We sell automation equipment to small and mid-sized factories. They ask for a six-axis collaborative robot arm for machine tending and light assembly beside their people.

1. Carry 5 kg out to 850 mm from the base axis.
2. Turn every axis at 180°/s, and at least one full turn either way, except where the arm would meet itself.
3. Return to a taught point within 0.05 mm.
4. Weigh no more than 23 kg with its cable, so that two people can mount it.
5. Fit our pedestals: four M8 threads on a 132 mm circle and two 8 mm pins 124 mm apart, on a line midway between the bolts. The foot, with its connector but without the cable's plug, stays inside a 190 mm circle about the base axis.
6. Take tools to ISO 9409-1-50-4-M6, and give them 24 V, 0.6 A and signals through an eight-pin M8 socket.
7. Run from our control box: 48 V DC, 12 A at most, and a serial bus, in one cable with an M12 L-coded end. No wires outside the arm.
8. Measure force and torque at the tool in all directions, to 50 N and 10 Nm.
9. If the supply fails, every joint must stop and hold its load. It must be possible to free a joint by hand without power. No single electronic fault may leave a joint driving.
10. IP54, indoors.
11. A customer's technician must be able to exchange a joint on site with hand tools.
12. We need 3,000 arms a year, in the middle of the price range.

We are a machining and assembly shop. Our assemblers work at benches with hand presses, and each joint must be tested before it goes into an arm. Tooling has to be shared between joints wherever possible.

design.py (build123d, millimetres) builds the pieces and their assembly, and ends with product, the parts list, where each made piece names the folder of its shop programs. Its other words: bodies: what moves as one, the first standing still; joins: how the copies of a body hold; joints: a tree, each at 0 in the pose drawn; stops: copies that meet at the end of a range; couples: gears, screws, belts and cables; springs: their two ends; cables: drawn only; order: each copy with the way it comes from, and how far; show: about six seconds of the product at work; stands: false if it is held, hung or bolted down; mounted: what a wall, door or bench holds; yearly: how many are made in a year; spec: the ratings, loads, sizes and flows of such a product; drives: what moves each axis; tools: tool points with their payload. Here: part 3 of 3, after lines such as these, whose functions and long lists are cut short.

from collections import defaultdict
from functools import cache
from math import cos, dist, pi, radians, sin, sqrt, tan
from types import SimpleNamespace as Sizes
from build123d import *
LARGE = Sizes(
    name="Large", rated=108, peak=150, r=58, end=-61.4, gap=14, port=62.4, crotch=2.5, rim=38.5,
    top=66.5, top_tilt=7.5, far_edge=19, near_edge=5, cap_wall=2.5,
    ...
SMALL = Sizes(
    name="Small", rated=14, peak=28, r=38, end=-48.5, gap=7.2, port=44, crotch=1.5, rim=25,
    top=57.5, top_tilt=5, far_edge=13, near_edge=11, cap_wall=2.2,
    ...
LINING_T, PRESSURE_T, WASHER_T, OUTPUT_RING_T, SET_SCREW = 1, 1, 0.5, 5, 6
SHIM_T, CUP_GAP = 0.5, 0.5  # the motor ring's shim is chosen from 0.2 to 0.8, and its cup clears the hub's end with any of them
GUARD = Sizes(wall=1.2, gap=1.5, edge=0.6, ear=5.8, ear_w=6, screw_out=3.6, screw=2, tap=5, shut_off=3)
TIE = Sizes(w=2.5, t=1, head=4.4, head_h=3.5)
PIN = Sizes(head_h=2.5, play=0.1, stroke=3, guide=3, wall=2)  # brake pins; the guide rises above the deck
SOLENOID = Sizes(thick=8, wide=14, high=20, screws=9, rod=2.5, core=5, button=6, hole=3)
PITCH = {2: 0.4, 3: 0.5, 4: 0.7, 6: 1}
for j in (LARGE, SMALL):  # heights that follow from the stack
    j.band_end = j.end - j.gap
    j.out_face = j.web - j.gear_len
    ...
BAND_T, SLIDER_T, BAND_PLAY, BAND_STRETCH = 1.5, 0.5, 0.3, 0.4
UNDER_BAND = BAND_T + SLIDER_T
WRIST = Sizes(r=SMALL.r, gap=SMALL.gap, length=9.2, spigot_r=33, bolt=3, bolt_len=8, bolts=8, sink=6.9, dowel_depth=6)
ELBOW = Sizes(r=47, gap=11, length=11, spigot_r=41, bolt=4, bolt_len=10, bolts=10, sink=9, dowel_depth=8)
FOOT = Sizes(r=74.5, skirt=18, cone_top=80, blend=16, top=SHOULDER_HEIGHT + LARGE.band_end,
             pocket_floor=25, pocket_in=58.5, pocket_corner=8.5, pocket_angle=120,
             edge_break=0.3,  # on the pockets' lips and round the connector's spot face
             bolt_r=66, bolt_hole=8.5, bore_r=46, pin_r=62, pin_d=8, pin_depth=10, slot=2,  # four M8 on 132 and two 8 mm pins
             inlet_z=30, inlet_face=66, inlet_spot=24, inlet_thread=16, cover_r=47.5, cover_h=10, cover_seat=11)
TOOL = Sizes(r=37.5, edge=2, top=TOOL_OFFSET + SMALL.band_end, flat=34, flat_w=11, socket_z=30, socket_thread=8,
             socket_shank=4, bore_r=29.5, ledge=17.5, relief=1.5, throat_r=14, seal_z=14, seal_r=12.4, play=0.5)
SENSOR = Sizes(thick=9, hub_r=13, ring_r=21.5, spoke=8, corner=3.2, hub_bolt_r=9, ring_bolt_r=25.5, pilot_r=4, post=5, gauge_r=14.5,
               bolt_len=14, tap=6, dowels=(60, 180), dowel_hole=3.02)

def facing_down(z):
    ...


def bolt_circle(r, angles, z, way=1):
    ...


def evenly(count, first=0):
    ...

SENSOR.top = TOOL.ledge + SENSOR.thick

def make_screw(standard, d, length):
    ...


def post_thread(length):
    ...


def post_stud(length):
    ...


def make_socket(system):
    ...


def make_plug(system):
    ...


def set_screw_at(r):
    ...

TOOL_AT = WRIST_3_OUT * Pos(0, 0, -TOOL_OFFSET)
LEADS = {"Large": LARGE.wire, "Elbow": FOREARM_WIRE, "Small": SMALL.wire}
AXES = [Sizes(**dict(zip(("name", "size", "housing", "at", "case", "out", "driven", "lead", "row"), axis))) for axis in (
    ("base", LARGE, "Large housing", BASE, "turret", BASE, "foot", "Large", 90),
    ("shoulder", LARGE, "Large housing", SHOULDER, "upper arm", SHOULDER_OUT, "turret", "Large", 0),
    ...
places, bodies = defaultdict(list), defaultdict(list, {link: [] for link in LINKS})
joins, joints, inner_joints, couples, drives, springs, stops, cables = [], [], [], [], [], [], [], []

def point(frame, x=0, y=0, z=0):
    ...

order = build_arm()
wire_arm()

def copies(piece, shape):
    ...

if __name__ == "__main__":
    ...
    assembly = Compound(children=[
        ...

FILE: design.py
        *copies("Flat Micro-Fit plug", make_plug("Flat Micro-Fit")),  # Flat Micro-Fit plug
        *copies("Wide blade socket", make_socket("Wide blade")),  # Wide blade socket
        *copies("Wide blade plug", make_plug("Wide blade")),  # Wide blade plug
        *copies("Narrow blade socket", make_socket("Narrow blade")),  # Narrow blade socket
        *copies("Narrow blade plug", make_plug("Narrow blade")),  # Narrow blade plug
        *copies("PicoBlade socket", make_socket("PicoBlade")),  # PicoBlade socket
        *copies("PicoBlade plug", make_plug("PicoBlade")),  # PicoBlade plug
        *copies("PH8 socket", make_socket("PH8")),  # PH8 socket
        *copies("PH8 plug", make_plug("PH8")),  # PH8 plug
        *copies("Gauge socket", make_socket("Gauge")),  # Gauge socket
        *copies("Gauge plug", make_plug("Gauge")),  # Gauge plug
        *copies("Cap screw", make_screw("ISO14583", 3, 8)),  # Cap screw
        *copies("Clamp screw", make_screw("ISO4762", 4, 16)),  # Clamp screw
        *copies("Solenoid screw", make_screw("ISO4762", 2, 5)),  # Solenoid screw
        *copies("Guard screw", make_screw("ISO4762", GUARD.screw, 5)),  # Guard screw
        *copies("Sensor screw", make_screw("ISO4762", 3, SENSOR.bolt_len)),  # Sensor screw
        *copies("Board screw", make_screw("ISO4762", 3, 5)),  # Board screw
        *copies("Wrist screw", make_screw("ISO10642", WRIST.bolt, WRIST.bolt_len)),  # Wrist screw
        *copies("Forearm screw", make_screw("ISO10642", ELBOW.bolt, ELBOW.bolt_len)),  # Forearm screw
    ])


# ================================================================ product
GREY, BLUE, BRIGHT = "#8b8c8e paint", "#9cc4e4 plastic", "aluminium"
PUSH_SOLENOID = "push solenoid with through rod, 3 mm stroke, 48 V pulsed, 1 W holding 2 N, 3 N at the start"


def made(name, material, finish):
    return {name: {"folder": name.lower().replace(" ", "_"), "material": material, "finish": finish}}


def bought(name, what, material=None, finish=None, grams=None, **more):
    return {name: {k: v for k, v in {"bought": what, "material": material, "finish": finish, "grams": grams, **more}.items() if v}}


def threads(mouths, d, depth, male=False, pitch=None):
    return [{"male": male, "d": d, "pitch": pitch or PITCH[d], "from": point(m.location), "to": point(m.location, z=-depth)} for m in mouths]


def wave_spring(name, s):
    what = f"wave spring {2 * s.inner_r:g} x {2 * s.outer_r:g} x {s.t}, free height {s.free}, {s.newtons} N at {s.room}"
    return bought(name, what, "spring steel", "blackened steel", flexible=True)

def joint_pieces(j, gear, motor, grams):
    n, ring_holes = j.name, bolt_circle(j.flange_bolt_r, evenly(j.flange_bolts), j.out_face + j.spline_w, -1)
    tail = f"flanged ball bearing {j.tail.name} {2 * j.tail.bore_r:g} x {2 * j.tail.r:g} x {j.tail.w}"
    code = f"nonius magnet ring {2 * j.code_r:g} for {j.reader}, 32 and 31 pole pairs"
    return {
        **made(f"{n} housing", "aluminium A380", GREY), **made(f"{n} cap", "PC-ABS", BLUE), **made(f"{n} gasket", "foam", "black rubber"),  # closed-cell EPDM
        **made(f"{n} output flange", *(("steel C45", "steel") if j is LARGE else ("aluminium 7075-T6", BRIGHT))),
        **made(f"{n} cable tube", "stainless steel 303", "stainless steel"),
        **made(f"{n} motor shaft", "steel C45", "steel"), **made(f"{n} rotor hub", "free-cutting steel 11SMnPb30", "blackened steel"),
        **made(f"{n} brake wheel", "alloy steel 42CrMo4" if j is LARGE else "spring steel", "blackened steel"), **made(f"{n} brake pin", "bolt steel 23MnB4", "blackened steel"),
        **made(f"{n} pressure plate", "stainless steel 430", "stainless steel"), **made(f"{n} brake guard", "PA6-GF30", "black plastic"),
        **made(f"{n} rear plate", "aluminium 5052-H32", BRIGHT),
        **made(f"{n} drive board", "FR4", "green plastic"),
        **bought(f"{n} flexspline", gear, "steel", "steel", grams[0]), **bought(f"{n} wave generator", gear, "steel", "steel", grams[1]),
        **bought(f"{n} circular spline", gear, "steel", "blackened steel", grams[2]), **bought(f"{n} roller bearing outer ring", gear, "steel", "steel", grams[3]),
        **bought(f"{n} roller bearing inner ring", gear, "steel", "steel", grams[4], threads=threads(ring_holes, j.bolt, 2 * j.bolt + 1)),
        **bought(f"{n} stator", motor, "steel", "copper", grams[5]), **bought(f"{n} rotor", motor, "steel", "nickel", grams[6]),
        **bought(f"{n} bearing outer ring", f"BEARING {j.bearing}"), **bought(f"{n} bearing inner ring", f"BEARING {j.bearing}"),
        **bought(f"{n} lip seal", f"radial shaft seal {2 * j.journal_r:g} x {2 * j.seal_r:g} x {j.seal_w} NBR", "rubber NBR", "black rubber"),
        **wave_spring(f"{n} bearing wave spring", j.preload), **wave_spring(f"{n} brake wave spring", j.friction),
        **bought(f"{n} thrust washer", f"shim ring DIN 988 {2 * j.wheel_seat_r:g} x {2 * j.washer_r:g} x {WASHER_T}", "steel", "steel"),
        **bought(f"{n} snap ring", f"circlip DIN 471 {2 * j.wheel_seat_r:g} x {j.clip[1]}", "spring steel", "blackened steel", flexible=True),
        **bought(f"{n} key", f"parallel key DIN 6885 A {j.key[0]} x {j.key[0]} x {j.key[1]}", "steel", "steel"),
        **bought(f"{n} friction washer", f"dry friction lining for torque limiters {2 * j.wheel_seat_r:g} x {2 * j.washer_r:g} x {LINING_T}, resin-bonded aramid, mu 0.3 to 0.45",
                 "phenolic laminate", "#5a4632 plastic"),
        **bought(f"{n} encoder shim", f"shim ring DIN 988 {2 * j.pilot_r:g} x {2 * j.shim_r:g} x {SHIM_T}, picked from 0.2 to 0.8", "steel", "steel"),
        **bought(f"{n} tail bearing outer ring", tail, "steel", "steel"), **bought(f"{n} tail bearing inner ring", tail, "steel", "steel"),
        **bought(f"{n} motor encoder ring", f"{code}, on a steel cup", "steel", "#303034 plastic"),
        **bought(f"{n} output encoder ring", f"{code}, on a steel hub with a tapped cross hole", "steel", "#303034 plastic",
                 threads=threads(set_screw_at(j.code_r), 3, j.code_r - j.ring_seat_r)),
        **bought(f"{n} wire sleeve", f"slit flanged cable bush for a {2 * j.tube_bore_r:g} mm bore", "PA6", "black plastic"),
        **bought(f"{n} gear screw", f"ISO4762 M{j.bolt}x{j.gear_bolt_len}"), **bought(f"{n} flange screw", f"ISO4762 M{j.bolt}x{j.flange_bolt_len}")}


pieces = {
    **made("Foot", "aluminium 6061-T6", BRIGHT), **made("Long housing", "aluminium A380", GREY), **made("Elbow bend", "aluminium A356", GREY),
    **joint_pieces(LARGE, "strain wave reducer, hollow hat type, size 25, 101:1, with crossed roller bearing",
                   "frameless servo motor 85 x 16, 48 V, 1.4 Nm rated at 3030 rpm, 2.3 Nm peak at 15.5 A rms", (110, 130, 170, 380, 260, 420, 100)),
    **joint_pieces(SMALL, "strain wave reducer, hollow hat type, size 14, 101:1, with crossed roller bearing",
                   "frameless servo motor 50 x 8, 48 V, 0.27 Nm rated, 0.5 Nm peak at 4 A rms", (40, 30, 42, 165, 110, 90, 22)),
    **made("Half clamp", "aluminium A380", BRIGHT), **made("Brake spring", "stainless steel 304", "stainless steel"),
    **made("Tool flange", "aluminium 7075-T6", BRIGHT), **made("Sensor body", "aluminium 7075-T6", BRIGHT), **made("Tool board", "FR4", "green plastic"),
    **bought("Solenoid", PUSH_SOLENOID, "steel", "zinc steel", 11, threads=threads(bolt_circle(SOLENOID.screws / 2, [90, 270], 0), 2, 4.5)),
    **bought("Solenoid core", PUSH_SOLENOID, "steel", "steel", 2),
    **bought("Base connector", "M12 L-coded sealed panel plug, 4 pins and earth, 63 V 16 A, M16 x 1.5", "brass", "nickel", 28, threads=threads([Plane.XY], FOOT.inlet_thread, 12, True, 1.5)),
    **bought("Tool socket", "M8 sealed panel socket, 8 pins, 30 V 1.5 A, with ribbon lead", "brass", "nickel", 5,
             threads=threads([Plane.XY], TOOL.socket_thread, TOOL.socket_shank, True, 1) + threads([Plane.XY.offset(8)], TOOL.socket_thread, 5, True, 1)),
    **bought("Socket cap", "M8 protective screw cap", "brass", "nickel", threads=threads([facing_down(0)], TOOL.socket_thread, 6.6, pitch=1)),
    **bought("Strain gauge", "rosette of two matched silicon strain gauges at 0 and 45 degrees, 1000 ohm, with solder terminals", "PET", "#c8862a plastic"),
    **bought("Foot cover", "sealing end cover 95 x 10 NBR", "rubber NBR", "black rubber", 70),
    **bought("Flange O-ring", "ORING 24.5x2"), **bought("Set screw", f"ISO4026 M3x{SET_SCREW}"),
    **bought("Cap screw", "Torx T10 pan head sealing screw ISO 14583 M3x8, stainless", "stainless steel 304", "stainless steel", threads=threads([Plane.XY], 3, 8, True)),
    **bought("Clamp screw", "ISO4762 M4x16"), **bought("Solenoid screw", "ISO4762 M2x5"), **bought("Sensor screw", f"ISO4762 M3x{SENSOR.bolt_len}"), **bought("Board screw", "ISO4762 M3x5"),
    **bought("Guard screw", "ISO4762 M2x5"), **bought("Wrist screw", "ISO10642 M3x8"), **bought("Forearm screw", "ISO10642 M4x10"), **bought("Dowel", "ISO2338 3x8")}
for name in ("Upper tube", "Upper collar", "Forearm tube", "Elbow collar", "Wrist collar", "Tool housing"):
    pieces |= made(name, "aluminium 6061-T6", BRIGHT)
for name, c in (("Large", LARGE), ("Forearm", ELBOW), ("Small", SMALL)):
    pieces |= made(f"{name} band", "rubber NBR", "black rubber")
    pieces |= bought(f"{name} sliding ring", f"PTFE guide strip {SLIDER_T} x {c.gap - 2 * BAND_PLAY:.1f}, {2 * pi * (c.r - UNDER_BAND):.0f} long", "PTFE", "white plastic", flexible=True)
for a in AXES:
    pieces |= bought(f"{a.lead} grommet", f"slit three-hole strain relief grommet for {LEADS[a.lead]} mm wires in a {2 * a.size.tube_bore_r:g} mm bore", "rubber NBR", "black rubber")
    pieces |= bought(f"{a.lead} cable tie", f"cable tie {TIE.w} x 100, heat stabilised", "PA6", "black plastic", flexible=True)
for length in (5, 10, 15, 20):
    pieces |= bought(f"Post {length}", f"hexagon spacer M3 x {length}, male and female", "brass", "nickel",
                     threads=threads([Plane.XY], 3, post_stud(length), True) + threads([Plane.XY.offset(length)], 3, post_thread(length)))
for name, rating in (("Mini-Fit", "4 pins, 13 A"), ("Micro-Fit", "4 pins, 8.5 A"), ("Flat Micro-Fit", "4 pins in a row, 8.5 A"), ("PH2", "2 pins, 2 A"), ("PH8", "8 pins, 2 A"),
                     ("Mini-Fit 3", "3 pins in a row, 13 A"), ("Micro-Fit 3", "3 pins in a row, 8.5 A"),
                     ("Wide blade", "6.3 mm, sleeved, 20 A"), ("Narrow blade", "2.8 mm, sleeved, 8 A"), ("PicoBlade", "2 pins, 1 A"), ("Gauge", "PicoBlade, 12 pins, 1 A")):
    pieces |= bought(f"{name} socket", f"{name} board header, {rating}", "PA6", "white plastic")
    pieces |= bought(f"{name} plug", f"{name} keyed crimp plug, {rating}", "PA6", "white plastic")

product = {
    "name": "Six-axis collaborative robot arm, 5 kg",
    "yearly": 3000,
    "pieces": pieces,
    "bodies": dict(bodies),
    "joins": joins,  # every screw and post but the cap screws is also set with medium threadlocker
    "joints": joints + inner_joints,
    "couples": couples,
    # Large: 1.4 Nm x 101 x 0.77 = 108 Nm rated. Small: the gear's 14 Nm. The peaks are the controller's limits.
    # At 180 degrees a second the large motor (0.148 Nm/A) makes 38 V between lines, and needs 42 V of the bridge's 44.6 V for its rated 9.4 A.
    "drives": drives,
    # Brake pins: 0.6 N up at rest, 0.9 N pushed down, and then 1 mm clear of the wheel; a coil at 80 C starts with 1.9 N and holds 1.3 N.
    # Brake wheels slip between their dry linings at 1.7 to 2.5 Nm (large) and 0.23 to 0.35 Nm (small); wheel and hub are fitted free of oil.
    #   The level arm with its payload turns them with 1.05 and 0.08 Nm, gear friction not counted, and the gears bear 2.8 and 0.5 Nm.
    # At full speed a wheel strikes its pin with 0.4 J (large) or 0.07 J (small), which spoke and ring take up by springing:
    #   up to 1300 MPa in the large wheel, which at 54 HRC yields at 1700 and breaks at 1950, and 900 MPa in the small one, of 1400 MPa strip.
    "springs": springs,
    "stops": stops,
    "tools": [{"on": "Tool flange-1", "at": point(TOOL_AT), "payload_kg": 5}],
    # 48 V, 12 A peak: from the control box through the base connector, then from board to board on the red and black wires
    #   (1.5 mm2 as far as the elbow; 0.75 mm2 ETFE, 13 A in the forearm; 0.5 mm2, 7 A from wrist 1 on).
    # Fuses: 12 A in the control box, 6.3 A at each wrist board's inlet, 1 A at the tool board's, 0.5 A before each solenoid.
    # 12 V, 0.3 A, 5 V, 0.2 A and 3.3 V, 0.1 A: made on each drive board for its gate drivers, its encoder readers and its logic.
    # The control box holds the braking resistor; the connector's shell earths the foot.
    # Bus: RS-485 on the white twisted pair, beside the supply, ended by 120 ohm on the tool board.
    # Motors: each on the three-phase bridge of its own board, by the yellow, green and blue leads (the boards limit them to 13 A large, which is 150 Nm, and 4 A small).
    #   Their three-way plugs fit no other socket. An amplifier of gain 20 beside each shunt reads its two pads: +-40 A large, +-8 A small.
    # Brakes: each solenoid on two low-side switches in series, by a red and black pair and a PH2 plug; 48 V for 0.1 s, then pulsed at 35%.
    # Encoders: two absolute 19-bit readers on each board; the controller reads the motor's, underneath, and a second processor the output's, on top.
    #   They compare angles and currents, and either can stop the bridge and drop the brake.
    # Force-torque sensor: twelve gauges in six half bridges, each from a spoke's upper face to its lower one, so that warming cancels.
    #   A spoke's two lengthwise gauges are bridge A (thrust and tilt); its two slanted ones, which cross each other, are bridge B (side force and torque).
    #   Their three leads end in one keyed 12-way plug on top of the tool board.
    # Tool socket: an 8-way ribbon to the PH8 plug.
    # Stop button: on the pendant; the drives slow the arm, then the control box cuts the 48 V and all six brake pins rise.
    "cables": cables,
    "order": order,
    "show": [{"move": {f"{a.name} brake": PIN.stroke for a in AXES}, "seconds": 0.3},
             {"move": {"base": -50, "shoulder": -76, "elbow": 12, "wrist 1": -55, "wrist 2": -32, "wrist 3": -180}, "seconds": 1.7},
             {"move": {"base": 10, "shoulder": -46, "elbow": 22, "wrist 1": -15, "wrist 3": 0}, "seconds": 1.3},
             {"move": {"base": 70, "shoulder": -81, "elbow": 27, "wrist 1": -45, "wrist 3": 190}, "seconds": 1.4},
             {"move": {a.name: 0 for a in AXES}, "seconds": 1.7},
             {"move": {f"{a.name} brake": 0 for a in AXES}, "seconds": 0.2}],
    "stands": False,
    "mounted": ["Foot-1"],
    "spec": {"grams": 20600, "volts": 48, "watts": 570, "ip": 54, "mates": [["Foot-1", "PCD 132"], ["Tool flange-1", "PCD 50"]],
             "loads": [{"on": "Tool flange-1", "newtons": 50, "way": [0, 0, -1], "at": point(TOOL_AT)}]},
}
